**Hand-over after the visit to the national robotics institute**

The institute equips universities with humanoid robots. It will tender for about 1,000 joints a year for arms, heads and waists. It needs a hollow-shaft strain wave joint module, size 14, 100 to 1, 48 V, to suit the gear spares and controller settings it holds.

- Load: 2 kg on a 250 mm link. Rated 5.4 N m at 270° per second, 19 N m peak, at most 110 W drawn.
- Knocks: 500 N outward pull, 23 mm off the axis, or 1,000 N sideways at the output.
- It turns endlessly and passes 48 V and CAN, four wires in all, to one more such joint.
- It knows its output angle at switch-on, without moving.
- It need not hold when off: the robot sits down first. The stop button cuts the supply upstream.
- At most 90 mm long, 75 mm across and 700 g, without outside leads.
- Fixed link: a sleeve bored for a 63 mm pilot, slid on from the rear up to a stop. Twelve equally spaced radial M2.5 screws lie 7.5 mm from its edge.
- Driven link: a 57.5 mm socket, 3 mm deep, eight equally spaced M3 screws on a 35 mm circle, and a 3 mm dowel on that circle midway between two.
- Test-stand tool: eight fixed M3 studs on a 46 mm circle, heads 5.5 mm across and 2 mm thick, locked by a 20° twist.
- The harness plug enters from the side: four-way Pico-Lock 2.0, 10.2 x 1.4 mm.
- Indoors, -10 to 50 °C, no water.
- University technicians must be able to change electronics and worn wiring parts with hand tools and a soldering iron, without opening the gear.

The tender caps the price at €900.

We have CNC turning and milling, presswork, plastics moulding and board assembly, with suppliers for castings, grinding, gears, plating and anodising.

---

## What the joint must carry

1. **Torque.** The payload asks 2 kg x 9.81 x 0.25 m = 4.9 N m, which leaves 0.5 N m of the rated 5.4 for the link's own weight. Assuming 68% efficiency, the 19 N m peak asks 19 / (100 x 0.68) = 0.28 N m from the motor. The rated torque asks 0.08 N m.

2. **Knocks.** The sideways 1,000 N acts 11.5 mm ahead of the output bearing's middle and tilts it with 11.5 N m. The 500 N pull, 23 mm off the axis, gives the same tilt.

## Everything on one line

3. **Motor behind the gear.** A 50 mm motor beside a 50 mm gear set would be 100 mm across before any wall, against 75 allowed. On one axis, both fit in a 62.5 mm body that passes through the fixed link.

4. **A tube through the motor.** A looped cable would wind up, so a four-circuit capsule slip ring sits in the output flange. Its leads run to the rear through a tube that turns with the output. The reducer's 11 mm cam bore is the bottleneck:
   - The four twisted 2 mm wires are 5 mm across.
   - The tube is 8.9 mm outside and 6.8 inside, narrowing to 8 and 6.3 at its end.
   - The motor shaft is bored 9.4 mm, which leaves 0.25 mm a side round the tube and a 0.8 mm wall in the cam.

5. **No brake.** The joint need not hold when off, and a brake would add length and mass. A raised arm can drop at a stop, which is still open (see the check).

## Holding the output in 8 mm

6. **One crossed roller bearing, 25 x 41 x 8.** Two thin ball bearings, each 7 mm wide, would take 14 mm, and centres 7 mm apart would turn the tilt into 1.6 kN on each. The crossed roller sees 1,000 N + 2 x 11.5 N m / 32.4 mm = 1.7 kN, against 3.83 kN static.

7. **Bonded rings.** Each ring has one shoulder and no clamp.
   - The inner ring's bond alone takes an outward pull: 500 N + 2 x 11.5 N m / 12.5 mm = 2.3 kN. At 5 MPa it holds π x 25 x 7.4 mm x 5 = 2.9 kN.
   - If that bond slipped, the cup's thin floor would run onto the ring and the arm could drop. A steel stop, 28 mm across and 1.4 thick, therefore lies between flange and cup, 0.1 mm behind the ring. Loaded 1.75 mm outside the cup's boss, it bends with 2.3 kN / (π x 23 mm) x 1.75 mm x 6 / (1.4 mm)² = 170 MPa, and C45 steel bears 340.
   - The outer ring shrinks in by 0.03 mm. At an assumed housing temperature of 66 °C the aluminium outgrows the steel by about 0.02 mm, so at nominal sizes the seat stays tight. At the loose end of the tolerances only the bond may hold it, which is to be tested hot.

## Centring a bare gear set

8. **Component set, not a complete gear unit.** A complete unit brings a second housing and output bearing, and the price cap speaks against paying for them twice. The housings must therefore centre the gear. The cam has no coupling, so five pilots have only 0.01 mm nominal play, and the critical seats are held to grade 6 and a 0.02 mm zone.

9. **The motor housing is the reference.** The circular spline sits inside its front spigot, just ahead of the 6804 shaft bearing. Both seats and the spigot are turned in one chucking. The 6801 at the rear floats against a wave washer, which takes up the shaft's end play.

10. **Screws in the torque path.** With 2.2 kN on each M3 and friction of 0.15, the joints hold:
    - cup, nine on a 17 mm circle: 25 N m on each face of the stop, with retaining compound added;
    - housings, four on 56: 37 N m;
    - circular spline, six on 44: 44 N m;
    - driven link, eight on 35: 46 N m.

    On the fixed link, the peak puts 19 N m / 31.5 mm / 12 = 50 N on each radial screw.

## Drive and angle

11. **Motor.** A frameless 50 x 10 motor gives 0.28 N m at 3.5 A and 4,500 rpm. That is 19 N m or 270° per second at the output. At the peak and 180° per second, the output takes 60 W and the motor shaft 88 W. That leaves 22 W of the 110 for winding and driver, so peak torque ends there.

12. **Two encoders.** The motor turns 100 times per output turn, so its encoder alone can't tell the output angle at switch-on. A second one reads the output tube. At the front, its lead would have to pass gear and motor, so both stand at the rear.

13. **Encoders from plain components.** Two finished hollow-shaft encoders would weigh heavily on the price. Each of ours has a two-track magnet ring, six linear Hall sensors and a pressed steel shield. The 2-pole track tells which of the 16 periods of the 32-pole track applies.

## Wires and boards

14. **Three boards on three columns.** Standoffs of 4, 7 and 5 mm carry two encoder boards and the driver. Motor leads and encoder leads have separate notches in the rims. The harness plug enters through a window in the cover. The inlet carries 2 x 2.3 = 4.6 A of its 5 A, and the slip ring 2.3 of 3 A.

## Making

At 1,000 a year, castings would need tools and then the same turned seats, so the metal bodies come from bar and are anodised.

- **Front housing, end plate (6061-T6):** each one's seats are turned in one chucking, then its holes are drilled.
- **Motor housing (7075-T6):** outside and stator seat first, then the centring seats; threads last.
- **Rear cover (6061-T6):** turned outside while solid, then hollowed in soft jaws.
- **Output flange (7075-T6):** bored in the solid, then turned against the tailstock. The tube bars a spindle from the rear, so the cup's holes are cut from the front, in one set-up with the others.
- **Motor shaft (7075-T6):** all outside seats in one chucking.
- **Encoder hubs (6061-T6):** turned and cross-tapped.
- **Bearing stop (C45):** laser-cut from 1.5 mm sheet, then ground on both faces.
- **Shields (DC01):** laser-cut discs, drawn, pierced, trimmed and tinned.
- **Boards (FR4):** etched and populated.
- **Bought:** gear set, motor, bearings, wave washer, slip ring, magnet rings, sensors, connectors, lead sleeve, standoffs and fasteners.

## Assembly and service

1. Press dowels and 6804 into the motor housing; bond in the stator.
2. Bond the rotor to its shaft, press on the 6801, and press the shaft into the 6804 from the rear.
3. Fit end plate and wave washer, with the motor leads through the sleeve.
4. Screw on circular spline and cam from the front.
5. Aside, join front housing, roller bearing, flange, stop and cup, with the long screws loose in their holes.
6. Slide this unit in, turning the motor shaft slowly until the teeth mesh. Check for even drag, then tighten the long screws through the flange's four notches.
7. Screw in the first standoffs. Then fit each encoder board, the standoffs behind it and its hub. A slot in the board admits the driver for the set screws.
8. Glue in the slip ring, thread the driver onto its leads, screw it down and solder. Plug in the leads and close the cover.
9. Calibrate the encoders and run the gear in.

For repair, the cover comes off at the rear, and the driver follows once its plugs and screws are out and the slip ring's four leads are unsoldered. The slip ring is held by weak glue and can then be pushed out forwards.

## Check against the brief

- **Payload and rated torque:** met by calculation, as long as the link's own weight asks no more than 0.5 N m, which the institute must confirm; continuous heating at 50 °C is to be tested.
- **Peak 19 N m:** to be tested. The motor and its 3.5 A plug have no margin, and stiff grease at -10 °C may cost some; a shortfall needs more current and a stronger plug.
- **270° per second:** to be tested. It takes the motor's full rated speed, with no margin.
- **110 W:** to be tested. The driver's limit of 2.3 A at 48 V gives 110 W, with no margin; at a higher voltage it must be set lower.
- **Knocks:** the bearing has a factor of 2.2. The inner bond has only 1.24 and is to be tested. If it slips, the steel stop catches the ring after 0.1 mm.
- **Gear spares and controller settings:** size 14, 100 to 1 and 48 V match. Whether the spares are short cup sets and the settings suit this driver must be asked.
- **Endless turning:** met; nothing stops the output, and all four wires pass the slip ring.
- **Supply and CAN for one further joint:** within the ratings, but the inlet has only 0.4 A to spare; its heating is to be tested.
- **Angle at switch-on:** provided for; to be tested.
- **Stop button:** missed. Cutting the supply can drop a raised arm on someone. Before release, the driver must get normally-on transistors that then put resistors across the motor's phases, so that the arm sinks slowly. The resistance, a transistor that carries the current without gate voltage, and room and cooling for both on the driver have to be worked out. The model doesn't have them.
- **Size:** met, 81.5 mm long (limit 90) and 66 mm across (limit 75).
- **Mass:** estimated at 640 g; to be weighed.
- **Links:** nominal sizes match, with a 63 mm pilot and twelve M2.5, and a 57.5 x 3 mm pilot, eight M3 and the dowel hole. Both pilots still need tolerances.
- **Tool and plug:** met. The tool's 5.5 mm heads pass 6 mm holes, and their 2 mm have 3 mm behind the flange. The 10.2 x 1.4 mm plug passes a 14 x 3 mm window.
- **Temperature range:** to be tested.
- **Service:** to be tested. Boards and slip ring come out without opening the gear, but a new slip ring also needs glue, and a new encoder needs calibrating. The institute must be asked about the glue, and a calibration for its technicians worked out.
- **Price:** not costed; quotes are needed before the tender. The component gear set, plain-component encoders and bar-turned bodies serve it.

Weak spots still open:

- A loaded joint may run back without power, and does so unbraked until the driver has its resistors.
- Apart from the bearings' own seals, only narrow gaps keep grease in and dust out, and the cover's window stays open 1.9 mm at each end of the plug; whether it needs a seal is to be settled.
- The tube has no rear bearing and touches the shaft if the output tilts by 0.25 / 52 = 0.005 rad; the tilt under a knock has to be worked out.
- A module at the far ends of its tolerances can drag unevenly, which step 6 must catch.

design.py (build123d, millimetres) builds the pieces and their assembly, and ends with product, the parts list, where each made piece names the folder of its shop programs. Its other words: bodies: what moves as one, the first standing still; joins: how the copies of a body hold; joints: a tree, each at 0 in the pose drawn; flexible: thin and springy; couples: gears, screws, belts and cables; cables: drawn only; order: each copy with the way it comes from, and how far; show: about six seconds of the product at work; stands: false if it is held, hung or bolted down; mounted: what a wall, door or bench holds; part_of: the larger machine; yearly: how many are made in a year; spec: the ratings, loads, sizes and flows of such a product; drives: what moves each axis; tools: tool points with their payload; unit: two parts of one bought reducer or screw; tolerances: datums, sizes and fits that matter, by piece. Part 1 of 2:

FILE: design.py
"""Hollow-shaft strain wave joint module, size 14, 100 to 1, 48 V.

The axis lies along x, with the output in front (-x) and the driver at the rear. Each piece is built along its own z, from front to rear.
Angles go round the axis from the top toward -y. A turned outline is a list of (diameter, z); a third entry is that corner's chamfer, or R(its radius).
"""

from math import cos, radians, sin, tan

from build123d import *


class R(float):
    """A corner's radius in a turned outline."""


def spaced(count, first=0):
    return [first + k * 360 / count for k in range(count)]


def point_depth(d):
    return d / 2 / tan(radians(DRILL_POINT / 2))


# ---------------------------------------------------------------- fits and edges
PRESS = 0.01  # interference of a bearing ring or dowel
SHRINK = 0.03  # of the roller bearing's outer ring, which stays tight in its aluminium seat when the joint is hot
SLIP = 0.02  # play of a pilot
SNUG = 0.01  # play of the five pilots that centre the reducer and the motor shaft
COAXIAL = 0.02  # the zone that holds the axes of a piece's pilots and bearing seats
BOND = 0.04  # play of a glued seat
END_PLAY = 0.1  # before a spigot's end, so that the joint faces seat
EDGE = 0.2  # broken edge
LEAD = 0.3  # lead-in of a seat
BIG_LEAD = 0.5
DRILL_POINT = 118

# ---------------------------------------------------------------- standard parts
# ISO 4762 cap screws by thread: pitch, head diameter, key, clearance hole, counterbore
CAP = {2: (0.4, 3.8, 1.5, 2.2, 4.2), 3: (0.5, 5.5, 2.5, 3.2, 5.8)}
PITCH = {1.6: 0.35, 2.5: 0.45, **{m: row[0] for m, row in CAP.items()}}
CLEARANCE = {1.6: 1.8, **{m: row[3] for m, row in CAP.items()}}
COUNTERBORE = {m: row[4] for m, row in CAP.items()}
SHORT_L, SMALL_L = 8, 5  # the M3 screws of spline, cup and end plate; the M2 screws of cam and driver
SET_M, SET_L, SET_KEY = 1.6, 5, 0.7  # ISO 4026
COVER_M, COVER_SCREW_L, SUNK_HEAD, COUNTERSINK = 1.6, 4, 3, 3.4  # ISO 7046
CROSS_L, CROSS_W, CROSS_DEPTH = 1.6, 0.4, 0.7  # its recess, size 0
DOWEL_D, DOWEL_L = 2.5, 10  # ISO 2338
DOWEL_PCD, FRONT_DOWEL, REAR_DOWEL = 57, [75], [165]  # one in each face of the motor housing
FRONT_DOWEL_IN, REAR_DOWEL_IN = 4, 6  # pressed this deep: the front one guides before the reducer's teeth meet, the rear one before the spigot enters
DOWEL_ROOM = DOWEL_L - FRONT_DOWEL_IN + 0.5  # depth of the front housing's slot
DOWEL_SLOT_L, DOWEL_SLOT_W = 2.8, 2.56  # along the radius: the spigot centres, and the dowel only clocks
REAM_STOCK = 0.2

# crossed roller bearing 25 x 41 x 8; its two fits take up most of the clearance that it is bought with
ROLLER_BORE, ROLLER_OD, ROLLER_W = 25, 41, 8
ROLLER_PCD, ROLLER_D, ROLLER_GAP = 32.4, 3, 0.5
ROLLERS = 30
OIL_GROOVE_W, OIL_GROOVE_DEPTH, OIL_HOLE = 2.6, 0.15, 1.2

# deep groove ball bearings: bore, outside, width, ball, count, gap between the rings
FRONT_BEARING = (20, 32, 7, 3, 15, 1.9)  # 6804
REAR_BEARING = (12, 21, 5, 2.4, 12, 1.4)  # 6801
RACE_PLAY = 0.02
WASHER_OD, WASHER_ID, WASHER_T, WASHER_H = 20.6, 17.6, 0.25, 1  # three waves, 1.7 high when free

# short-cup strain wave set, size 14
RATIO = 100  # 200 teeth on the cup and 202 in the ring
SPLINE_OD, SPLINE_W, SPLINE_PCD, SPLINE_SCREWS = 50, 4.5, 44, spaced(6)
MESH_D, MESH_PLAY = 35, 0.1  # the teeth, 0.3 high, are smooth faces
CUP_L, CUP_BORE, CUP_WALL, CUP_CORNER = 11, 34, 0.3, 0.7
BOSS_D, BOSS_T, BOSS_BORE, CUP_PCD, CUP_SCREWS = 23, 1.5, 11, 17, spaced(9)
CAM_D, CAM_W, CAM_BORE, CAM_SCREWS, CAM_WEB = 25, 4, 11, spaced(4), 1
CAM_M, CAM_PCD = 2, 16  # leave a wall of 1 under the shaft's journal
WAVE = 0.35  # the cam's short half axis is this much less than its long one; the cup, which it bends oval, is drawn round
WAVE_RACE, WAVE_BALL, WAVE_BALLS, CAGE_W, CAGE_OUT = 1.15, 2.6, 21, 1.8, 0.4
MOUTH_LEAD = 0.15  # at the cup's mouth; with the outer race's lead-in it springs the cup oval, which takes 0.18 a side

# frameless motor 50 x 10
STATOR_OD, STATOR_BORE, STACK = 50, 30.2, 10
SLOT_TOP_D, SLOT_FOOT_D = 47, 33.8
SLOTS, TOOTH_W, POLES, POLE_GAP = 18, 2.6, 16, 0.5
SLOT_OPENING = 1.6  # parts the teeth's shoes, and passes the winding needle
STACK_ROOM = 0.4  # behind the stack, whose length goes by whole laminations
COIL_FOOT_D, COIL_SIDE, COIL_END = 35, 1.5, 0.9
END_TURN_D = 45  # the coils' ends are formed inward, 1 clear of the housing's shoulder and the end plate's spigot
MAGNET_OD, YOKE_OD, YOKE_BORE, YOKE_HUB_D, YOKE_HUB_OUT = 29.5, 24.4, 15, 20, 0.5

# capsule slip ring and its twisted leads
CAPSULE_D, CAPSULE_L, STUB_D, STUB_OUT = 12.5, 14, 5.4, 1
CORE_D, CORE_L, CAPSULE_WALL = 7, 10, 1.5  # the rotor's stack of rings, shut in the body
WIRE_D, TWIST_R, LAY, TAIL = 2, 1.5, 21, 10
SUPPLY_WIRES = dict(zip(("red", "green", "black", "blue"), spaced(4, -45)))  # 48 V, CAN low, ground, CAN high, by their holes' angles on the driver

# ---------------------------------------------------------------- front housing
BODY_D = 62.5
FRONT_L, LIP_D, LIP_T, MOUNT_D, MOUNT_END = 21, 66, 1.5, 63, 16.5
MOUNT_LEAD = (MOUNT_D - BODY_D) / 2  # the pilot's step leads the fixed link on
FRONT_WALL, GAP_SEAL_D, RELIEF_D, RELIEF_DEPTH = 2, 28.4, 33, 0.3
SPIGOT_L = 3
SPIGOT_D = 51.6  # leaves a wall beside the long screws
LONG_PCD, LONG_SCREWS, LONG_SEAT, LONG_L = 56, spaced(4, 30), 5.3, 20
MOUNT_M, MOUNT_AT, MOUNT_HOLES = 2.5, 9, spaced(12, 20)  # radial screws of the fixed link
MOUNT_THREAD, MOUNT_DEPTH = 4, 5

FRONT_OUTSIDE = [(LIP_D, 0, EDGE), (LIP_D, LIP_T, EDGE), (MOUNT_D, LIP_T), (MOUNT_D, MOUNT_END - MOUNT_LEAD), (BODY_D, MOUNT_END), (BODY_D, FRONT_L, EDGE)]
FRONT_INSIDE = [
    (GAP_SEAL_D, 0, LEAD), (GAP_SEAL_D, FRONT_WALL - RELIEF_DEPTH), (RELIEF_D, FRONT_WALL - RELIEF_DEPTH), (RELIEF_D, FRONT_WALL),
    (ROLLER_OD - SHRINK, FRONT_WALL), (ROLLER_OD - SHRINK, FRONT_WALL + ROLLER_W, LEAD),  # seat of the crossed roller bearing
    (SPLINE_OD, FRONT_WALL + ROLLER_W), (SPLINE_OD, FRONT_L - SPIGOT_L - END_PLAY),
    (SPIGOT_D, FRONT_L - SPIGOT_L - END_PLAY), (SPIGOT_D, FRONT_L, LEAD),
]

# ---------------------------------------------------------------- motor housing; z = 0 is its front joint face
MOTOR_L = 25
SPLINE_SEAT = SPLINE_W - SPIGOT_L
CUP_ROOM_D, BEARING_LIP_D, BEARING_LIP_T, BEARING_SEAT = 36, 30, 0.8, 3
WALL_END = BEARING_SEAT + FRONT_BEARING[2]
STATOR_SEAT = WALL_END + 2
PLATE_SCREWS = spaced(4, 30)
PLATE_PCD = 55  # leaves a wall of 1 to the stator's seat
LONG_THREAD, SPLINE_THREAD, PLATE_THREAD, CUP_THREAD = 6, 4.5, 7.5, 7.5  # tapped depths
RUN_OUT = 1  # drilled beyond a thread

MOTOR_OUTSIDE = [(SPIGOT_D - SNUG, -SPIGOT_L, LEAD), (SPIGOT_D - SNUG, 0), (BODY_D, 0, EDGE), (BODY_D, MOTOR_L, EDGE)]
MOTOR_INSIDE = [
    (SPLINE_OD + SNUG, -SPIGOT_L, EDGE), (SPLINE_OD + SNUG, SPLINE_SEAT), (CUP_ROOM_D, SPLINE_SEAT),  # seat of the circular spline
    (CUP_ROOM_D, BEARING_SEAT - BEARING_LIP_T), (BEARING_LIP_D, BEARING_SEAT - BEARING_LIP_T), (BEARING_LIP_D, BEARING_SEAT),
    (FRONT_BEARING[1] - PRESS, BEARING_SEAT), (FRONT_BEARING[1] - PRESS, WALL_END, LEAD),  # seat of the 6804
    (SLOT_TOP_D, WALL_END), (SLOT_TOP_D, STATOR_SEAT), (STATOR_OD + BOND, STATOR_SEAT), (STATOR_OD + BOND, MOTOR_L, BIG_LEAD),
]

# ---------------------------------------------------------------- end plate; z = 0 is its joint face
PLATE_T, PLATE_BOSS, PLATE_LIP_D, PLATE_LIP_T, PLATE_SEAT = 5, 1, 15, 1, 1.6
PLATE_SPIGOT_D, PLATE_SPIGOT = STATOR_OD + BOND - SNUG, MOTOR_L - STATOR_SEAT - STACK - STACK_ROOM
POST_M, POST_PCD, POSTS = 2, 36, spaced(3)  # the three columns of standoffs
POST_THREAD, POST_DEPTH = 3.7, 4.5
MOTOR_WAY, SIGNAL_WAY, INLET_WAY = spaced(3, 60)  # between the columns: the motor's leads, the encoders' leads, the robot's plug
WAYS = [MOTOR_WAY, SIGNAL_WAY]
WAY_R, WAY_SLOT_L, WAY_SLOT_W, SLEEVE_WALL, SLEEVE_OUT = 20.8, 11, 3, 0.3, 0.5  # the end plate's slot and the sleeve that lines it

PLATE_OUTSIDE = [(PLATE_SPIGOT_D, -PLATE_SPIGOT, LEAD), (PLATE_SPIGOT_D, 0), (BODY_D, 0, EDGE), (BODY_D, PLATE_T, EDGE)]
PLATE_INSIDE = [
    (SLOT_TOP_D, -PLATE_SPIGOT, LEAD), (SLOT_TOP_D, -PLATE_BOSS),
    (REAR_BEARING[1] + SLIP, -PLATE_BOSS, LEAD), (REAR_BEARING[1] + SLIP, PLATE_T - PLATE_LIP_T),  # floating seat of the 6801
    (PLATE_LIP_D, PLATE_T - PLATE_LIP_T), (PLATE_LIP_D, PLATE_T, EDGE),
]

# ---------------------------------------------------------------- rear cover
COVER_D, COVER_L, COVER_FLANGE_D, COVER_WALL, COVER_CORNER = 49, 23.5, 61.6, 1.2, 2.2
COVER_PCD, COVER_SCREWS, COVER_THREAD = 56, spaced(4, 20), 3.5  # the screws lie flush, and their cones centre the cover

COVER_OUTSIDE = [(COVER_FLANGE_D, 0, EDGE), (COVER_FLANGE_D, COVER_WALL, EDGE), (COVER_D, COVER_WALL), (COVER_D, COVER_L, R(COVER_CORNER)), (0, COVER_L)]
COVER_INSIDE = [(COVER_D - 2 * COVER_WALL, 0, LEAD), (COVER_D - 2 * COVER_WALL, COVER_L - COVER_WALL, R(COVER_CORNER - COVER_WALL)), (0, COVER_L - COVER_WALL)]

# ---------------------------------------------------------------- output flange and tube; z = 0 is the output face
FLANGE_D, FLANGE_T, FLANGE_PILOT_D, FLANGE_PILOT_L, FLANGE_GAP = 60, 4, 57.5, 3, 3
NECK_D, NECK_ROOT = 28, 1.5
NECK_END = FLANGE_T + FLANGE_GAP + FRONT_WALL
STOP_D, STOP_T = NECK_D, 1.4  # a steel disc between flange and cup, which catches the roller bearing's inner ring if its bond slips
STOP_SEAT = NECK_END + ROLLER_W + END_PLAY
CUP_SEAT = STOP_SEAT + STOP_T
CUP_PILOT_END = CUP_SEAT + 2
OUTPUT_L, TUBE_D, TUBE_BORE = 73, 8.9, 6.8
TUBE_END_D, TUBE_END_BORE = 8, 6.3  # leave a shoulder for the hub and a wall for its set screws
KEYHOLE_PCD, KEYHOLES, KEYHOLE_D, KEYHOLE_W, KEYHOLE_ARC = 46, spaced(8, -2), 6, 3.4, 20  # bayonet slots for a tool with fixed studs; the driven link doesn't use them
LINK_M, LINK_PCD, LINK_HOLES = 3, 35, spaced(8, 22.5)  # tapped through: the driven link goes straight onto the pilot, and its cap screws carry 46 N m by friction
LINK_DOWEL_D, LINK_DOWEL = 3, [45]  # on the same circle, for a dowel that is fast in the link and stands 3 proud
SCREW_NOTCH_W, SCREW_NOTCHES = 6, spaced(4, 57)  # turned over the long screws, they pass their heads and the key
CUP_RELIEF_D = 3.1  # the tube bars a spindle from the rear, so the cup screws' holes run through, and are drilled and tapped from the output face

# ---------------------------------------------------------------- encoders and boards
HUB_D, HUB_L, HUB_SEAT_D, RING_W = 24, 6, 19, 3
SET_SCREWS, SET_AT = spaced(3), 4.5
RING_GAP = 0.6  # between a magnet ring and its shield's floor, when the hub lies on its shoulder
SHIELD_D, SHIELD_BORE, SHIELD_T, SHIELD_H, SHIELD_BEND = 30, 20, 0.4, 3.8, 0.8
RIM_GAP = 0.4  # the shield's rim ends short of its board, so that the soldering jig sets its height
TAB_W, TAB_L, TAB_SLOT_L, TAB_SLOT_W = 2.4, 2, 3.2, 0.7
BOARD_D, BOARD_T, BOARD_BORE = 46, 1, 24.6
NOTCH_FLOOR, NOTCH_W, NOTCH_CORNER = 18.5, 9, 1
KEY_SLOT_W, KEY_SLOT_AT = 3, 270  # from an encoder board's rim to its bore: a straight driver with a blade of 2 reaches each set screw that is turned to it
HALLS, HALL_R, HALL_W, HALL_T, HALL_H = spaced(6), 13.2, 4, 1.5, 3.15  # flat TO-92 case
HALL_PITCH, HALL_LEAD, HALL_HOLE = 1.27, 0.45, 0.75
POST_AF, POST_STUD = 3, 3
STANDOFFS = {4: 3.3, 7: 5, 5: 4.5}  # from the front: length, depth of its thread

# plugs and sockets: width, depth and height of the socket; width, thickness and the lengths inside and outside of the plug
SIGNAL_PLUG = (5.4, 2.7, 1.75, 4.6, 1.2, 2, 1)  # JST SUR, 4 ways
MOTOR_PLUG = (11.25, 6.1, 2, 9.5, 1.4, 4, 2)  # Molex Pico-Lock 1.5, 5 ways
INLET_PLUG = (11.95, 7.6, 2, 10.2, 1.4, 5, 2)  # Molex Pico-Lock 2.0, 4 ways; the plug belongs to the robot's harness
INLET_R, WINDOW_L, WINDOW_W = 21.4, 14, 3  # the inlet's mouth, and the cover's window before it
PLUG_GRIP = 0.03
MOTOR_PITCH, PHASE_D, THERMISTOR_D = 1.5, 1.1, 0.7
SIGNAL_D = 1  # an encoder's four twisted cores of 0.4, drawn as one
MOTOR_BEND, SIGNAL_BEND = 3.6, 3  # radii of the leads' bends
SOCKET_SLANT, LANE = 45, 3.7  # an encoder's socket points at its notch, this far off the radius; the two leads pass this far from the notch's middle
LEAD_PCD, LEAD_HOLE, LEAD_SPLAY = 3.6, 1.2, 3  # the slip ring's leads spread over their last 3, and are soldered through the driver
PIN_OUT = 0.6  # a soldered lead stands this far out of its board

# ---------------------------------------------------------------- stations along x, from the front housing's front face
AXIS_Z = LIP_D / 2
X_FLANGE = -FLANGE_T - FLANGE_GAP
X_CUP = X_FLANGE + CUP_SEAT
X_SPLINE = FRONT_L - SPIGOT_L
X_SHAFT = X_SPLINE + CAM_W
X_STATOR = FRONT_L + STATOR_SEAT
X_PLATE = FRONT_L + MOTOR_L
X_COVER = X_PLATE + PLATE_T
X_WASHER = X_COVER - PLATE_LIP_T - WASHER_H
X_REAR_BEARING = X_WASHER - REAR_BEARING[2]
POST_1, POST_2, POST_3 = STANDOFFS
X_BOARD_1 = X_COVER + POST_1
X_BOARD_2 = X_BOARD_1 + BOARD_T + POST_2
X_DRIVER = X_BOARD_2 + BOARD_T + POST_3
X_HUB_1, X_HUB_2 = (x - SHIELD_H + SHIELD_T + RING_GAP for x in (X_BOARD_1, X_BOARD_2))
TUBE_SHOULDER = X_HUB_2 - X_FLANGE
TUBE_BORE_END = TUBE_SHOULDER - 2
WINDOW_AT = X_DRIVER + BOARD_T + INLET_PLUG[2] / 2 - X_COVER
COVER_HOLES = [angle - INLET_WAY for angle in COVER_SCREWS]

FLANGE_OUTSIDE = [
    (FLANGE_PILOT_D, 0, LEAD), (FLANGE_PILOT_D, FLANGE_PILOT_L), (FLANGE_D, FLANGE_PILOT_L, EDGE), (FLANGE_D, FLANGE_T, EDGE),
    (NECK_D, FLANGE_T, R(NECK_ROOT)), (NECK_D, NECK_END), (ROLLER_BORE + PRESS, NECK_END), (ROLLER_BORE + PRESS, STOP_SEAT, BIG_LEAD),
    (BOSS_BORE - SNUG, STOP_SEAT), (BOSS_BORE - SNUG, CUP_PILOT_END, LEAD), (TUBE_D, CUP_PILOT_END), (TUBE_D, TUBE_SHOULDER),
    (TUBE_END_D - SLIP, TUBE_SHOULDER), (TUBE_END_D - SLIP, OUTPUT_L, EDGE),
]
FLANGE_INSIDE = [
    (CAPSULE_D + BOND, 0, LEAD), (CAPSULE_D + BOND, CAPSULE_L), (TUBE_BORE, CAPSULE_L, LEAD), (TUBE_BORE, TUBE_BORE_END),
    (TUBE_END_BORE, TUBE_BORE_END + point_depth(TUBE_BORE - TUBE_END_BORE)), (TUBE_END_BORE, OUTPUT_L, EDGE),
]

# ---------------------------------------------------------------- motor shaft; z = 0 is the cam's seat
SHAFT_BORE, SHAFT_PILOT, COLLAR_D, CAM_THREAD = 9.4, 5, 23, 4.8
COLLAR_START = FRONT_L + WALL_END - X_SHAFT
COLLAR_END = X_STATOR - YOKE_HUB_OUT - X_SHAFT
JOURNAL_START, JOURNAL_END = X_REAR_BEARING - X_SHAFT, X_WASHER + 1 - X_SHAFT
SHAFT_END_D, SHAFT_SHOULDER = 11, X_HUB_1 - X_SHAFT  # a step for the hub to stop on
SHAFT_END = SHAFT_SHOULDER + HUB_L

SHAFT_OUTSIDE = [
    (CAM_BORE - SNUG, -SHAFT_PILOT, LEAD), (CAM_BORE - SNUG, 0), (FRONT_BEARING[0] + PRESS, 0, EDGE), (FRONT_BEARING[0] + PRESS, COLLAR_START),
    (COLLAR_D, COLLAR_START, EDGE), (COLLAR_D, COLLAR_END, EDGE), (YOKE_BORE - BOND, COLLAR_END), (YOKE_BORE - BOND, JOURNAL_START, LEAD),
    (REAR_BEARING[0] + PRESS, JOURNAL_START), (REAR_BEARING[0] + PRESS, JOURNAL_END),
    (REAR_BEARING[0] - SLIP, JOURNAL_END + BIG_LEAD), (REAR_BEARING[0] - SLIP, SHAFT_SHOULDER), (SHAFT_END_D - SLIP, SHAFT_SHOULDER), (SHAFT_END_D - SLIP, SHAFT_END, LEAD),
]
SHAFT_INSIDE = [(SHAFT_BORE, -SHAFT_PILOT, EDGE), (SHAFT_BORE, SHAFT_END, EDGE)]

HUB_OUTSIDE = [(HUB_SEAT_D - BOND, 0, BIG_LEAD), (HUB_SEAT_D - BOND, RING_W), (HUB_D, RING_W, EDGE), (HUB_D, HUB_L, BIG_LEAD)]
MOTOR_HUB_INSIDE = [(SHAFT_END_D, 0, EDGE), (SHAFT_END_D, HUB_L, LEAD)]
OUTPUT_HUB_INSIDE = [(TUBE_END_D, 0, EDGE), (TUBE_END_D, HUB_L, LEAD)]

UP = (Align.CENTER, Align.CENTER, Align.MIN)
DOWN = (Align.CENTER, Align.CENTER, Align.MAX)


# ================================================================ features that several pieces share
def section(outside, inside):
    """Half the section of a turned piece, between its two outlines."""
    corners = outside + inside[::-1]
    with BuildSketch(Plane.XZ) as sketch:
        Polygon(*[(d / 2, z) for d, z, *_ in corners], align=None)
        for d, z, size in (corner for corner in corners if len(corner) == 3):
            vertex = sketch.vertices().sort_by_distance((d / 2, z, 0))[0]
            if isinstance(size, R):
                fillet(vertex, size)
            else:
                chamfer(vertex, size)
    return sketch.sketch


def ring(od, bore, width, edge=EDGE):
    """Half the section of a plain ring that stands on z = 0."""
    return section([(od, 0, edge), (od, width, edge)], [(bore, 0, edge), (bore, width, edge)])


def polar(pcd, angle):
    return pcd / 2 * cos(radians(angle)), pcd / 2 * sin(radians(angle))


def on_rear(z, pcd, angles):
    """Places on a face that looks to the rear; their z points out of the face."""
    return [Rot(0, 0, a) * Pos(pcd / 2, 0, z) for a in angles]


def on_front(z, pcd, angles):
    return [place * Rot(180, 0, 0) for place in on_rear(z, pcd, angles)]


def on_rim(z, d, angles):
    return [place * Rot(0, 90, 0) for place in on_rear(z, d, angles)]


def drilled(places, d, depth):
    """Blind holes that end in the drill's point."""
    with Locations(*places):
        Cylinder(d / 2, depth, align=DOWN, mode=Mode.SUBTRACT)
        with Locations((0, 0, -depth)):
            Cone(0, d / 2, point_depth(d), align=DOWN, mode=Mode.SUBTRACT)


def tapped(places, m, thread, depth=None):
    """Blind tapped holes: the thread at its major diameter, and the tap drill's hole beyond it."""
    drilled(places, m - PITCH[m], depth or thread + RUN_OUT)
    with Locations(*places):
        Cylinder(m / 2, thread, align=DOWN, mode=Mode.SUBTRACT)


def reamed(places, d, depth):
    """Blind dowel holes, with the drill's hole beyond the reamed length."""
    drilled(places, DOWEL_D - REAM_STOCK, depth + RUN_OUT)
    with Locations(*places):
        Cylinder(d / 2, depth, align=DOWN, mode=Mode.SUBTRACT)


def dowel_slot(z, angles):
    """The outline of a dowel's slot, on a face that looks to the rear."""
    with BuildSketch(Plane.XY.offset(z)) as slot:
        with Locations(*on_rear(0, DOWEL_PCD, angles)):
            SlotOverall(DOWEL_SLOT_L, DOWEL_SLOT_W)
    return slot.sketch


# ================================================================ made pieces
def make_front_housing():
    with BuildPart() as housing:
        revolve(section(FRONT_OUTSIDE, FRONT_INSIDE), Axis.Z)
        with Locations(*on_front(0, LONG_PCD, LONG_SCREWS)):
            CounterBoreHole(CLEARANCE[3] / 2, COUNTERBORE[3] / 2, LONG_SEAT)
        tapped(on_rim(MOUNT_AT, MOUNT_D, MOUNT_HOLES), MOUNT_M, MOUNT_THREAD, MOUNT_DEPTH)
        extrude(dowel_slot(FRONT_L, FRONT_DOWEL), amount=-DOWEL_ROOM, mode=Mode.SUBTRACT)
    return housing.part


def make_motor_housing():
    with BuildPart() as housing:
        revolve(section(MOTOR_OUTSIDE, MOTOR_INSIDE), Axis.Z)
        tapped(on_front(0, LONG_PCD, LONG_SCREWS), 3, LONG_THREAD)
        tapped(on_front(SPLINE_SEAT, SPLINE_PCD, SPLINE_SCREWS), 3, SPLINE_THREAD)
        tapped(on_rear(MOTOR_L, PLATE_PCD, PLATE_SCREWS), 3, PLATE_THREAD)
        reamed(on_front(0, DOWEL_PCD, FRONT_DOWEL), DOWEL_D - PRESS, FRONT_DOWEL_IN)
        reamed(on_rear(MOTOR_L, DOWEL_PCD, REAR_DOWEL), DOWEL_D - PRESS, REAR_DOWEL_IN)
    return housing.part


def make_end_plate():
    with BuildPart() as plate:
        revolve(section(PLATE_OUTSIDE, PLATE_INSIDE), Axis.Z)
        with Locations(*on_rear(PLATE_T, PLATE_PCD, PLATE_SCREWS)):
            CounterBoreHole(CLEARANCE[3] / 2, COUNTERBORE[3] / 2, PLATE_T - PLATE_SEAT)
        tapped(on_rear(PLATE_T, POST_PCD, POSTS), POST_M, POST_THREAD, POST_DEPTH)
        tapped(on_rear(PLATE_T, COVER_PCD, COVER_SCREWS), COVER_M, COVER_THREAD, PLATE_T)
        extrude(dowel_slot(PLATE_T, REAR_DOWEL), amount=-PLATE_T, mode=Mode.SUBTRACT)
        with BuildSketch(Plane.XY.offset(PLATE_T)):  # the motor's plug and leads pass here
            with PolarLocations(WAY_R, 1, MOTOR_WAY):
                SlotOverall(WAY_SLOT_L, WAY_SLOT_W, rotation=90)
        extrude(amount=-PLATE_T - PLATE_BOSS, mode=Mode.SUBTRACT)
    return plate.part


def make_rear_cover():
    """Its x axis points at the window."""
    with BuildPart() as cover:
        revolve(section(COVER_OUTSIDE, COVER_INSIDE), Axis.Z)
        with Locations(*on_rear(COVER_WALL, COVER_PCD, COVER_HOLES)):
            CounterSinkHole(CLEARANCE[COVER_M] / 2, COUNTERSINK / 2, counter_sink_angle=90)
        with BuildSketch(Plane.YZ):
            with Locations((0, WINDOW_AT)):
                SlotOverall(WINDOW_L, WINDOW_W)
        extrude(amount=COVER_D / 2, mode=Mode.SUBTRACT)
    return cover.part


def make_output_flange():
    with BuildPart() as flange:
        revolve(section(FLANGE_OUTSIDE, FLANGE_INSIDE), Axis.Z)
        with BuildSketch():
            for angle in KEYHOLES:
                with Locations(polar(KEYHOLE_PCD, angle)):
                    Circle(KEYHOLE_D / 2)
                SlotArc(Edge.make_circle(KEYHOLE_PCD / 2, start_angle=angle - KEYHOLE_ARC, end_angle=angle), KEYHOLE_W)
            with PolarLocations((LONG_PCD + SCREW_NOTCH_W) / 2, len(SCREW_NOTCHES), SCREW_NOTCHES[0]):
                SlotCenterToCenter(SCREW_NOTCH_W, SCREW_NOTCH_W)
            with PolarLocations(LINK_PCD / 2, len(LINK_HOLES), LINK_HOLES[0]):
                Circle(LINK_M / 2)
            with PolarLocations(LINK_PCD / 2, len(LINK_DOWEL), LINK_DOWEL[0]):
                Circle(LINK_DOWEL_D / 2)
        extrude(amount=FLANGE_T, mode=Mode.SUBTRACT)
        with Locations(*on_front(0, CUP_PCD, CUP_SCREWS)):
            Hole(3 / 2)
        drilled(on_front(0, CUP_PCD, CUP_SCREWS), CUP_RELIEF_D, STOP_SEAT - CUP_THREAD - RUN_OUT)
    return flange.part


def make_bearing_stop():
    with BuildPart() as stop:
        revolve(ring(STOP_D, BOSS_BORE + END_PLAY, STOP_T), Axis.Z)
        with PolarLocations(CUP_PCD / 2, len(CUP_SCREWS)):
            Hole(CLEARANCE[3] / 2)
    return stop.part


def make_motor_shaft():
    with BuildPart() as shaft:
        revolve(section(SHAFT_OUTSIDE, SHAFT_INSIDE), Axis.Z)
        tapped(on_front(0, CAM_PCD, CAM_SCREWS), CAM_M, CAM_THREAD)
    return shaft.part


def encoder_hub(inside):
    with BuildPart() as hub:
        revolve(section(HUB_OUTSIDE, inside), Axis.Z)
        with Locations(*on_rim(SET_AT, HUB_D, SET_SCREWS)):
            Cylinder(SET_M / 2, HUB_D / 2 - SET_M, align=DOWN, mode=Mode.SUBTRACT)
    return hub.part


def make_motor_encoder_hub():
    return encoder_hub(MOTOR_HUB_INSIDE)


def make_output_encoder_hub():
    return encoder_hub(OUTPUT_HUB_INSIDE)


def make_encoder_shield():
    """A steel cup that closes the magnet ring's field behind the Hall sensors and keeps the motor's out."""
    top = SHIELD_H + TAB_L
    with BuildPart() as shield:
        revolve(section([(SHIELD_BORE, 0), (SHIELD_D, 0, R(SHIELD_BEND + SHIELD_T)), (SHIELD_D, top)],
                        [(SHIELD_BORE, SHIELD_T), (SHIELD_D - 2 * SHIELD_T, SHIELD_T, R(SHIELD_BEND)), (SHIELD_D - 2 * SHIELD_T, top)]), Axis.Z)
        with BuildSketch(Plane.XY.offset(SHIELD_H - RIM_GAP)):  # the rim, all but three tabs
            Circle(SHIELD_D)
            for angle in POSTS:  # side punches along x and y cut the tabs' edges
                punch = 90 * round(angle / 90)
                with Locations(polar(SHIELD_D - SHIELD_T, angle)):
                    Rectangle(2 * TAB_W, TAB_W * cos(radians(angle - punch)), rotation=punch, mode=Mode.SUBTRACT)
        extrude(amount=RIM_GAP + TAB_L, mode=Mode.SUBTRACT)
    return shield.part


def board_outline(turn=0):
    """The disc of all three boards, with a notch on each of the leads' ways. turn: the angle at which the board's x axis is fitted."""
    with BuildSketch() as outline:
        Circle(BOARD_D / 2)
        with Locations(*on_rear(0, 2 * NOTCH_FLOOR + NOTCH_W, [way - turn for way in WAYS])):
            RectangleRounded(NOTCH_W, NOTCH_W, NOTCH_CORNER, mode=Mode.SUBTRACT)
    return outline.sketch


def encoder_outline():
    with BuildSketch() as outline:
        add(board_outline())
        Circle(BOARD_BORE / 2, mode=Mode.SUBTRACT)
        with PolarLocations(BOARD_D / 2, 1, KEY_SLOT_AT):
            Rectangle(BOARD_D, KEY_SLOT_W, mode=Mode.SUBTRACT)
    return outline.sketch


def make_encoder_board():
    with BuildPart() as board:
        with BuildSketch():
            add(encoder_outline())
            with PolarLocations(POST_PCD / 2, len(POSTS)):
                Circle(CLEARANCE[POST_M] / 2, mode=Mode.SUBTRACT)
            with PolarLocations((SHIELD_D - SHIELD_T) / 2, len(POSTS)):
                SlotOverall(TAB_SLOT_L, TAB_SLOT_W, rotation=90, mode=Mode.SUBTRACT)
            with PolarLocations(HALL_R, len(HALLS)):
                with GridLocations(0, HALL_PITCH, 1, 3):
                    Circle(HALL_HOLE / 2, mode=Mode.SUBTRACT)
        extrude(amount=BOARD_T)
    return board.part


def make_driver_board():
    """Its x axis points at the motor's leads."""
    with BuildPart() as board:
        with BuildSketch():
            add(board_outline(MOTOR_WAY))
            with PolarLocations(POST_PCD / 2, len(POSTS), -MOTOR_WAY):
                Circle(CLEARANCE[POST_M] / 2, mode=Mode.SUBTRACT)
            with PolarLocations(LEAD_PCD / 2, len(SUPPLY_WIRES), 45):
                Circle(LEAD_HOLE / 2, mode=Mode.SUBTRACT)
        extrude(amount=BOARD_T)
    return board.part


# ================================================================ bought: bearings
def roller_track():
    with BuildSketch(Plane.XZ) as track:
        with Locations((ROLLER_PCD / 2, ROLLER_W / 2)):
            Rectangle(ROLLER_D + RACE_PLAY, ROLLER_D + RACE_PLAY, rotation=45)
    return track.sketch


def make_roller_bearing_outer_ring():
    with BuildPart() as outer:
        revolve(ring(ROLLER_OD, ROLLER_PCD + ROLLER_GAP, ROLLER_W), Axis.Z)
        revolve(roller_track(), Axis.Z, mode=Mode.SUBTRACT)
        with BuildSketch(Plane.XZ):
            with Locations((ROLLER_OD / 2, ROLLER_W / 2)):
                Rectangle(2 * OIL_GROOVE_DEPTH, OIL_GROOVE_W)
        revolve(axis=Axis.Z, mode=Mode.SUBTRACT)
        with Locations(*on_rim(ROLLER_W / 2, ROLLER_OD, spaced(2))):
            Cylinder(OIL_HOLE / 2, (ROLLER_OD - ROLLER_PCD) / 2, align=DOWN, mode=Mode.SUBTRACT)
    return outer.part


def make_roller_bearing_inner_ring():
    with BuildPart() as inner:
        revolve(ring(ROLLER_PCD - ROLLER_GAP, ROLLER_BORE, ROLLER_W), Axis.Z)
        revolve(roller_track(), Axis.Z, mode=Mode.SUBTRACT)
    return inner.part


def make_crossed_rollers():
    with BuildPart() as rollers:
        for k, place in enumerate(on_rear(ROLLER_W / 2, ROLLER_PCD, spaced(ROLLERS))):
            with Locations(place * Rot(0, 45 if k % 2 else -45, 0)):
                Cylinder(ROLLER_D / 2, ROLLER_D - EDGE)
    return rollers.part


def ball_race(bearing, outer):
    bore, od, width, ball, _, gap = bearing
    pcd = (bore + od) / 2
    with BuildPart() as race:
        revolve(ring(od, pcd + gap, width) if outer else ring(pcd - gap, bore, width), Axis.Z)
        with Locations((0, 0, width / 2)):
            Torus(pcd / 2, (ball + RACE_PLAY) / 2, mode=Mode.SUBTRACT)
    return race.part


def caged_balls(bearing):
    bore, od, width, ball, count, gap = bearing
    pcd = (bore + od) / 2
    with BuildPart() as balls:
        with Locations((0, 0, width / 2)):
            Cylinder((pcd + gap / 2) / 2, ball / 6)
            Cylinder((pcd - gap / 2) / 2, ball / 6, mode=Mode.SUBTRACT)
            with PolarLocations(pcd / 2, count):
                Sphere(ball / 2)
    return balls.part


def make_front_bearing_outer_ring():
    return ball_race(FRONT_BEARING, outer=True)


def make_front_bearing_inner_ring():
    return ball_race(FRONT_BEARING, outer=False)


def make_front_bearing_balls():
    return caged_balls(FRONT_BEARING)


def make_rear_bearing_outer_ring():
    return ball_race(REAR_BEARING, outer=True)


def make_rear_bearing_inner_ring():
    return ball_race(REAR_BEARING, outer=False)


def make_rear_bearing_balls():
    return caged_balls(REAR_BEARING)


def make_wave_washer():
    swing = (WASHER_H - WASHER_T) / 2
    rims = [Edge.make_spline([(*polar(d, a), swing * (1 + cos(radians(3 * a)))) for a in spaced(36)], periodic=True) for d in (WASHER_ID, WASHER_OD)]
    with BuildPart() as washer:
        extrude(Face.make_surface_from_curves(*rims), amount=WASHER_T, dir=(0, 0, 1))
    return washer.part


# ================================================================ bought: reducer
def make_circular_spline():
    with BuildPart() as spline:
        revolve(ring(SPLINE_OD, MESH_D + MESH_PLAY, SPLINE_W, LEAD), Axis.Z)
        with PolarLocations(SPLINE_PCD / 2, len(SPLINE_SCREWS)):
            Hole(CLEARANCE[3] / 2)
    return spline.part


def make_flexspline():
    floor, wall_d, teeth = BOSS_T - CUP_WALL, CUP_BORE + 2 * CUP_WALL, CUP_L - SPLINE_W
    with BuildPart() as cup:
        revolve(section([(BOSS_D, 0, EDGE), (BOSS_D, floor), (wall_d, floor, R(CUP_CORNER)), (wall_d, teeth - LEAD), (MESH_D, teeth), (MESH_D, CUP_L, MOUTH_LEAD)],
                        [(BOSS_BORE, 0, LEAD), (BOSS_BORE, BOSS_T), (CUP_BORE, BOSS_T, R(CUP_CORNER - CUP_WALL)), (CUP_BORE, CUP_L, MOUTH_LEAD)]), Axis.Z)
        with PolarLocations(CUP_PCD / 2, len(CUP_SCREWS)):
            Hole(CLEARANCE[3] / 2)
    return cup.part


def make_wave_generator_cam():
    with BuildPart() as cam:
        with BuildSketch():
            Ellipse(CAM_D / 2, CAM_D / 2 - WAVE)
            Circle(CAM_BORE / 2, mode=Mode.SUBTRACT)
        extrude(amount=CAM_W)
        chamfer(cam.edges().filter_by(GeomType.CIRCLE), LEAD)
        with Locations(*on_front(0, CAM_PCD, CAM_SCREWS)):
            CounterBoreHole(CLEARANCE[CAM_M] / 2, COUNTERBORE[CAM_M] / 2, CAM_W - CAM_WEB)
    return cam.part


def make_wave_generator_bearing():
    """Two thin races, bent oval by the cam, with their balls and cage."""
    inner, outer = CAM_D / 2, (CUP_BORE - SLIP) / 2
    middle = (inner + outer) / 2
    with BuildPart() as bearing:
        for low, high, start, width in ((inner, inner + WAVE_RACE, 0, CAM_W), (outer - WAVE_RACE, outer, 0, CAM_W),
                                        (middle - CAGE_W / 2, middle + CAGE_W / 2, -CAGE_OUT, CAGE_W)):
            with BuildSketch(Plane.XY.offset(start)):
                Ellipse(high, high - WAVE)
                Ellipse(low, low - WAVE, mode=Mode.SUBTRACT)
            extrude(amount=width)
        chamfer(bearing.edges().filter_by(GeomType.ELLIPSE).sort_by(SortBy.LENGTH)[-2:], LEAD)
        with Locations(*[(middle * cos(radians(a)), (middle - WAVE) * sin(radians(a)), CAM_W / 2) for a in spaced(WAVE_BALLS)]):
            Sphere(WAVE_BALL / 2)
    return bearing.part


# ================================================================ bought: motor
def make_stator_core():
    with BuildPart() as core:
        with BuildSketch():
            Circle(STATOR_OD / 2)
            Circle(SLOT_TOP_D / 2, mode=Mode.SUBTRACT)
            Circle(SLOT_FOOT_D / 2)
            with PolarLocations((SLOT_TOP_D + SLOT_FOOT_D) / 4, SLOTS, 180 / SLOTS):
                Rectangle((SLOT_TOP_D - SLOT_FOOT_D) / 2 + 1, TOOTH_W)
            Circle(STATOR_BORE / 2, mode=Mode.SUBTRACT)
            with PolarLocations((SLOT_FOOT_D + STATOR_BORE) / 4, SLOTS):
                Rectangle(SLOT_FOOT_D - STATOR_BORE, SLOT_OPENING, mode=Mode.SUBTRACT)
        extrude(amount=STACK)
    return core.part


def make_stator_winding():
    width = TOOTH_W + 2 * COIL_SIDE
    height = (SLOT_TOP_D - COIL_FOOT_D) / 2 - LEAD
    with BuildPart() as winding:
        with BuildSketch(*[Plane.YZ.rotated((0, 0, a)).offset(COIL_FOOT_D / 2) for a in spaced(SLOTS, 180 / SLOTS)]):  # a coil round each tooth
            with Locations((0, STACK / 2)):
                RectangleRounded(width, STACK + 2 * COIL_END, COIL_SIDE)
                Rectangle(TOOTH_W, STACK, mode=Mode.SUBTRACT)
        extrude(amount=height)
        with BuildSketch(Plane.XY.offset(-COIL_END), Plane.XY.offset(STACK)):
            Circle(STATOR_OD / 2)
            Circle(END_TURN_D / 2, mode=Mode.SUBTRACT)
        extrude(amount=COIL_END, mode=Mode.SUBTRACT)
    return winding.part


def make_rotor_yoke():
    front, rear = -YOKE_HUB_OUT, STACK + YOKE_HUB_OUT
    with BuildPart() as yoke:
        revolve(section([(YOKE_HUB_D, front), (YOKE_HUB_D, 0), (YOKE_OD, 0), (YOKE_OD, STACK), (YOKE_HUB_D, STACK), (YOKE_HUB_D, rear)],
                        [(YOKE_BORE, front, LEAD), (YOKE_BORE, rear, LEAD)]), Axis.Z)
    return yoke.part


def make_rotor_magnets():
    with BuildPart() as magnets:
        with BuildSketch():
            Circle(MAGNET_OD / 2)
            Circle(YOKE_OD / 2, mode=Mode.SUBTRACT)
            with PolarLocations((MAGNET_OD + YOKE_OD) / 4, POLES, 180 / POLES):
                Rectangle(MAGNET_OD - YOKE_OD, POLE_GAP, mode=Mode.SUBTRACT)
        extrude(amount=STACK)
    return magnets.part


# ================================================================ bought: encoder parts, slip ring, plugs
def make_magnet_ring():
    with BuildPart() as magnet:
        revolve(ring(HUB_D, HUB_SEAT_D, RING_W), Axis.Z)
    return magnet.part


def make_hall_sensor():
    """Stands on z = 0 with its leads down; its marked face looks along -x."""
    with BuildPart() as sensor:
        Box(HALL_T, HALL_W, HALL_H, align=UP)
        chamfer(sensor.edges().filter_by(Axis.Z).group_by(Axis.X)[0], HALL_T / 2.5)
        with GridLocations(0, HALL_PITCH, 1, 3):
            Box(HALL_LEAD, HALL_LEAD, BOARD_T + PIN_OUT, align=DOWN)
    return sensor.part


def make_slip_ring_body():
    wall, room = CAPSULE_L - CAPSULE_WALL, CORE_D + END_PLAY
    floor = wall - CORE_L - END_PLAY
    with BuildPart() as body:
        revolve(section([(0, 0), (CAPSULE_D, 0, EDGE), (CAPSULE_D, CAPSULE_L, LEAD)],
                        [(0, floor), (room, floor), (room, wall), (STUB_D + END_PLAY, wall), (STUB_D + END_PLAY, CAPSULE_L)]), Axis.Z)
    return body.part


def make_slip_ring_rotor():
    """z = 0 is the body's rear face."""
    neck = -CAPSULE_WALL - END_PLAY / 2
    with BuildPart() as rotor:
        revolve(section([(CORE_D, neck - CORE_L), (CORE_D, neck), (STUB_D, neck), (STUB_D, STUB_OUT, EDGE)], [(0, neck - CORE_L), (0, STUB_OUT)]), Axis.Z)
    return rotor.part


def make_lead_sleeve():
    """Round sleeving, pressed flat in the end plate's slot."""
    with BuildPart() as sleeve:
        with BuildSketch():
            SlotOverall(WAY_SLOT_L - BOND, WAY_SLOT_W - BOND, rotation=90)
            SlotOverall(WAY_SLOT_L - 2 * SLEEVE_WALL, WAY_SLOT_W - 2 * SLEEVE_WALL, rotation=90, mode=Mode.SUBTRACT)
        extrude(amount=PLATE_BOSS + PLATE_T + 2 * SLEEVE_OUT)
    return sleeve.part


def plug_nose(sizes, grip=0):
    """What goes into a socket, seen along x, with its keying rib."""
    _, _, height, width, thickness, _, _ = sizes
    with BuildSketch(Plane.YZ) as nose:
        with Locations((0, height / 2)):
            Rectangle(width - 1 + grip, thickness + grip)
            with Locations((0, thickness / 4)):
                Rectangle(width - 0.4, thickness / 2)
    return nose.sketch


def socket(sizes):
    """Lies on its board at z = 0, with its mouth at x = 0 looking along +x."""
    width, depth, height, _, _, inside, _ = sizes
    with BuildPart() as shell:
        Box(depth, width, height, align=(Align.MAX, Align.CENTER, Align.MIN))
        extrude(plug_nose(sizes), amount=-inside, mode=Mode.SUBTRACT)
    return shell.part


def plug(sizes):
    _, _, height, width, thickness, inside, outside = sizes
    with BuildPart() as housing:
        extrude(plug_nose(sizes, PLUG_GRIP), amount=-inside)
        with Locations((outside / 2, 0, height / 2)):
            Box(outside, width, thickness)
    return housing.part


def make_signal_socket():
    return socket(SIGNAL_PLUG)


def make_signal_plug():
    return plug(SIGNAL_PLUG)


def make_motor_socket():
    return socket(MOTOR_PLUG)


def make_motor_plug():
    return plug(MOTOR_PLUG)


def make_supply_socket():
    return socket(INLET_PLUG)


# ================================================================ bought: fasteners
def cap_screw(m, length):
    pitch, head, key, *_ = CAP[m]
    with BuildPart() as screw:
        revolve(section([(m, -length, 0.6 * pitch), (m, 0), (head, 0), (head, m, m / 12)], [(0, -length), (0, m)]), Axis.Z)
        with BuildSketch(Plane.XY.offset(m)):
            RegularPolygon(key / 2, 6, major_radius=False)
        extrude(amount=-0.55 * m, mode=Mode.SUBTRACT)
    return screw.part


def make_long_screw():
    return cap_screw(3, LONG_L)


def make_short_screw():
    return cap_screw(3, SHORT_L)


def make_small_screw():
    return cap_screw(2, SMALL_L)


def make_cover_screw():
    """z = 0 is the top of its countersunk head."""
    rim, neck = (COUNTERSINK - SUNK_HEAD) / 2, (COUNTERSINK - COVER_M) / 2
    with BuildPart() as screw:
        revolve(section([(COVER_M, -COVER_SCREW_L, EDGE), (COVER_M, -neck), (SUNK_HEAD, -rim), (SUNK_HEAD, 0)], [(0, -COVER_SCREW_L), (0, 0)]), Axis.Z)
        with BuildSketch():
            Rectangle(CROSS_L, CROSS_W)
            Rectangle(CROSS_W, CROSS_L)
        extrude(amount=-CROSS_DEPTH, mode=Mode.SUBTRACT)
    return screw.part


def make_set_screw():
    with BuildPart() as screw:
        Cylinder(SET_M / 2, SET_L, align=DOWN)
        chamfer(screw.edges().group_by(Axis.Z)[0], EDGE)
        with BuildSketch():
            RegularPolygon(SET_KEY / 2, 6, major_radius=False)
        extrude(amount=-SET_M, mode=Mode.SUBTRACT)
    return screw.part


def make_dowel():
    with BuildPart() as dowel:
        Cylinder(DOWEL_D / 2, DOWEL_L, align=UP)
        chamfer(dowel.edges().filter_by(GeomType.CIRCLE), EDGE)
    return dowel.part


def standoff(length):
    with BuildPart() as post:
        with BuildSketch():
            RegularPolygon(POST_AF / 2, 6, major_radius=False)
        extrude(amount=length)
        Cylinder(POST_M / 2, POST_STUD, align=DOWN)
        chamfer(post.edges().group_by(Axis.Z)[0], EDGE)
        with Locations((0, 0, length)):
            Cylinder(POST_M / 2, STANDOFFS[length], align=DOWN, mode=Mode.SUBTRACT)
    return post.part


def make_front_standoff():
    return standoff(POST_1)


def make_middle_standoff():
    return standoff(POST_2)


def make_rear_standoff():
    return standoff(POST_3)


# ================================================================ places
def station(x, angle=0):
    """A piece on the axis at x, with its z to the rear and its x turned by angle from the top."""
    return Plane(origin=(x, 0, AXIS_Z), x_dir=(0, 0, 1), z_dir=(1, 0, 0)).location * Rot(0, 0, angle)


AXIS = station(0)
BOARD_1, BOARD_2, DRIVER = station(X_BOARD_1), station(X_BOARD_2), station(X_DRIVER, MOTOR_WAY)

# the sockets' mouths, on the rear faces of their boards
ENCODER_MOUTH = Rot(0, 0, SIGNAL_WAY) * Pos(WAY_R, -LANE, BOARD_T) * Rot(0, 0, SOCKET_SLANT) * Pos(-SIGNAL_BEND - SIGNAL_PLUG[6], 0, 0)
MOTOR_MOUTH = Pos(WAY_R - MOTOR_BEND - MOTOR_PLUG[6], 0, BOARD_T)
INLET_MOUTH = Rot(0, 0, INLET_WAY - MOTOR_WAY) * Pos(INLET_R, 0, BOARD_T)
DRIVER_MOUTHS = [Rot(0, 0, SIGNAL_WAY - MOTOR_WAY) * Pos(WAY_R - SIGNAL_BEND - SIGNAL_PLUG[6], lane, BOARD_T) for lane in (LANE, -LANE)]
SIGNAL_MOUTHS = [BOARD_1 * ENCODER_MOUTH, BOARD_2 * ENCODER_MOUTH, *[DRIVER * mouth for mouth in DRIVER_MOUTHS]]


if __name__ == "__main__":
    short_screw, small_screw, set_screw = make_short_screw(), make_small_screw(), make_set_screw()
    long_screw, cover_screw, dowel = make_long_screw(), make_cover_screw(), make_dowel()
    front_standoff, middle_standoff, rear_standoff = make_front_standoff(), make_middle_standoff(), make_rear_standoff()
    encoder_board, shield, hall_sensor, magnet_ring = make_encoder_board(), make_encoder_shield(), make_hall_sensor(), make_magnet_ring()
    signal_socket, signal_plug = make_signal_socket(), make_signal_plug()
    assembly = Compound(children=[
        AXIS * make_front_housing(),  # Front housing-1
        station(FRONT_L) * make_motor_housing(),  # Motor housing-1
        station(X_PLATE) * make_end_plate(),  # End plate-1
        station(X_COVER, INLET_WAY) * make_rear_cover(),  # Rear cover-1
        station(X_FLANGE) * make_output_flange(),  # Output flange-1
        station(X_FLANGE + STOP_SEAT) * make_bearing_stop(),  # Bearing stop-1
        station(X_SHAFT) * make_motor_shaft(),  # Motor shaft-1
        station(FRONT_WALL) * make_roller_bearing_outer_ring(),  # Roller bearing outer ring-1
        station(FRONT_WALL) * make_roller_bearing_inner_ring(),  # Roller bearing inner ring-1
        station(FRONT_WALL) * make_crossed_rollers(),  # Crossed rollers-1
        station(FRONT_L + BEARING_SEAT) * make_front_bearing_outer_ring(),  # Front bearing outer ring-1
        station(FRONT_L + BEARING_SEAT) * make_front_bearing_inner_ring(),  # Front bearing inner ring-1
        station(FRONT_L + BEARING_SEAT) * make_front_bearing_balls(),  # Front bearing balls-1
        station(X_REAR_BEARING) * make_rear_bearing_outer_ring(),  # Rear bearing outer ring-1
        station(X_REAR_BEARING) * make_rear_bearing_inner_ring(),  # Rear bearing inner ring-1
        station(X_REAR_BEARING) * make_rear_bearing_balls(),  # Rear bearing balls-1
        station(X_WASHER, 30) * make_wave_washer(),  # Wave washer-1
        station(X_SPLINE) * make_circular_spline(),  # Circular spline-1
        station(X_CUP) * make_flexspline(),  # Flexspline-1
        station(X_SPLINE) * make_wave_generator_cam(),  # Wave generator cam-1
        station(X_SPLINE) * make_wave_generator_bearing(),  # Wave generator bearing-1
        station(X_STATOR) * make_stator_core(),  # Stator core-1
        station(X_STATOR) * make_stator_winding(),  # Stator winding-1
        station(X_STATOR) * make_rotor_yoke(),  # Rotor yoke-1
        station(X_STATOR) * make_rotor_magnets(),  # Rotor magnets-1
        station(X_HUB_1) * make_motor_encoder_hub(),  # Motor encoder hub-1
        station(X_HUB_2) * make_output_encoder_hub(),  # Output encoder hub-1
        *[station(x) * magnet_ring for x in (X_HUB_1, X_HUB_2)],  # Magnet ring
        *[board * encoder_board for board in (BOARD_1, BOARD_2)],  # Encoder board
        *[board * Pos(0, 0, -SHIELD_H) * shield for board in (BOARD_1, BOARD_2)],  # Encoder shield
        *[board * place * hall_sensor for board in (BOARD_1, BOARD_2) for place in on_front(0, 2 * HALL_R, HALLS)],  # Hall sensor
        DRIVER * make_driver_board(),  # Driver board-1
        station(X_FLANGE) * make_slip_ring_body(),  # Slip ring body-1
        station(X_FLANGE + CAPSULE_L) * make_slip_ring_rotor(),  # Slip ring rotor-1
        station(X_PLATE - PLATE_BOSS - SLEEVE_OUT, MOTOR_WAY) * Pos(WAY_R, 0, 0) * make_lead_sleeve(),  # Lead sleeve-1
        DRIVER * INLET_MOUTH * make_supply_socket(),  # Supply socket-1
        DRIVER * MOTOR_MOUTH * make_motor_socket(),  # Motor socket-1
        DRIVER * MOTOR_MOUTH * make_motor_plug(),  # Motor plug-1
        *[mouth * signal_socket for mouth in SIGNAL_MOUTHS],  # Signal socket
        *[mouth * signal_plug for mouth in SIGNAL_MOUTHS],  # Signal plug
        *[AXIS * place * front_standoff for place in on_rear(X_COVER, POST_PCD, POSTS)],  # Front standoff
        *[AXIS * place * middle_standoff for place in on_rear(X_BOARD_1 + BOARD_T, POST_PCD, POSTS)],  # Middle standoff
        *[AXIS * place * rear_standoff for place in on_rear(X_BOARD_2 + BOARD_T, POST_PCD, POSTS)],  # Rear standoff
        *[AXIS * place * long_screw for place in on_front(LONG_SEAT, LONG_PCD, LONG_SCREWS)],  # Housing screw
        *[AXIS * place * short_screw for place in on_front(X_SPLINE, SPLINE_PCD, SPLINE_SCREWS)],  # Spline screw
        *[AXIS * place * short_screw for place in on_rear(X_CUP + BOSS_T, CUP_PCD, CUP_SCREWS)],  # Cup screw
        *[AXIS * place * short_screw for place in on_rear(X_PLATE + PLATE_SEAT, PLATE_PCD, PLATE_SCREWS)],  # Plate screw
        *[AXIS * place * small_screw for place in on_front(X_SHAFT - CAM_WEB, CAM_PCD, CAM_SCREWS)],  # Cam screw
        *[AXIS * place * small_screw for place in on_rear(X_DRIVER + BOARD_T, POST_PCD, POSTS)],  # Board screw
        *[AXIS * place * cover_screw for place in on_rear(X_COVER + COVER_WALL, COVER_PCD, COVER_SCREWS)],  # Cover screw
        *[AXIS * place * set_screw for x, d in ((X_HUB_1, SHAFT_END_D), (X_HUB_2, TUBE_END_D)) for place in on_rim(x + SET_AT, d - SLIP + 2 * SET_L, SET_SCREWS)],  # Set screw
        *[AXIS * place * dowel for place in on_rear(FRONT_L + FRONT_DOWEL_IN - DOWEL_L, DOWEL_PCD, FRONT_DOWEL) + on_rear(X_PLATE - REAR_DOWEL_IN, DOWEL_PCD, REAR_DOWEL)],  # Dowel
    ])


# ================================================================ leads
def waypoint(body, place, at, heading):
    """A point of a lead and its heading, given in a place's own coordinates."""
    start = (place * Pos(*at)).position
    way = ((place * Pos(*at) * Pos(*heading)).position - start).normalized()
    return [body, [round(v, 3) for v in start], [round(v, 4) for v in way]]


def twisted(body, start, end, hole):
    """One wire of the twisted bundle from x = start to end; its helix would reach the angle hole half of LEAD_SPLAY before the driver."""
    steps = round(8 * abs(end - start) / LAY)
    way = 1 if end > start else -1
    stations = [start + (end - start) * k / steps for k in range(steps + 1)]
    return [waypoint(body, station(x, MOTOR_WAY + hole + 360 * (x - X_DRIVER + LEAD_SPLAY / 2) / LAY), (TWIST_R, 0, 0), (0, way * TWIST_R, way * LAY / radians(360))) for x in stations]


def slip_ring_lead(hole):
    """From the slip ring's rotor through the tube to the driver. Its insulation ends at the board; the bare core goes on through the hole."""
    return twisted("housing", X_STUB, X_DRIVER - LEAD_SPLAY, hole) + [waypoint("housing", DRIVER * Rot(0, 0, hole), (LEAD_PCD / 2, 0, 0), (0, 0, 1))]


def motor_lead(k):
    """From the coils straight to the rear, and over the driver's rim into way k of the motor plug."""
    way, side, level = station(0, MOTOR_WAY), (k - 2) * MOTOR_PITCH, X_DRIVER + BOARD_T + MOTOR_PLUG[2] / 2
    return [waypoint("housing", way, (WAY_R, side, X_STATOR + STACK + COIL_END), (0, 0, 1)),
            waypoint("housing", way, (WAY_R, side, level - MOTOR_BEND), (0, 0, 1)),
            waypoint("housing", way, (WAY_R - MOTOR_BEND, side, level), (-1, 0, 0))]


def encoder_lead(k):
    """From encoder k's plug into the notch, to the rear, and over the driver's rim into the other plug."""
    out, high = SIGNAL_PLUG[6], SIGNAL_PLUG[2] / 2
    start, end = SIGNAL_MOUTHS[k], SIGNAL_MOUTHS[k + 2]
    points = [waypoint("housing", start, (out, 0, high), (1, 0, 0)),
              waypoint("housing", start, (out + SIGNAL_BEND, 0, high + SIGNAL_BEND), (0, 0, 1)),
              waypoint("housing", end, (out + SIGNAL_BEND, 0, high - SIGNAL_BEND), (0, 0, 1)),
              waypoint("housing", end, (out, 0, high), (-1, 0, 0))]
    return [point for i, point in enumerate(points) if point not in points[:i]]


def copies(name, count, first=1):
    return [f"{name}-{k}" for k in range(first, first + count)]


def standoff_piece(length, grams):
    thread = {"d": POST_M, "pitch": PITCH[POST_M]}
    return {"bought": f"male-female hexagon standoff M{POST_M} x {length} + {POST_STUD}, {POST_AF} across flats, brass", "material": "brass", "finish": "brass", "grams": grams,
            "threads": [{"male": True, **thread, "from": [0, 0, 0], "to": [0, 0, -POST_STUD]}, {"male": False, **thread, "from": [0, 0, length], "to": [0, 0, length - STANDOFFS[length]]}]}
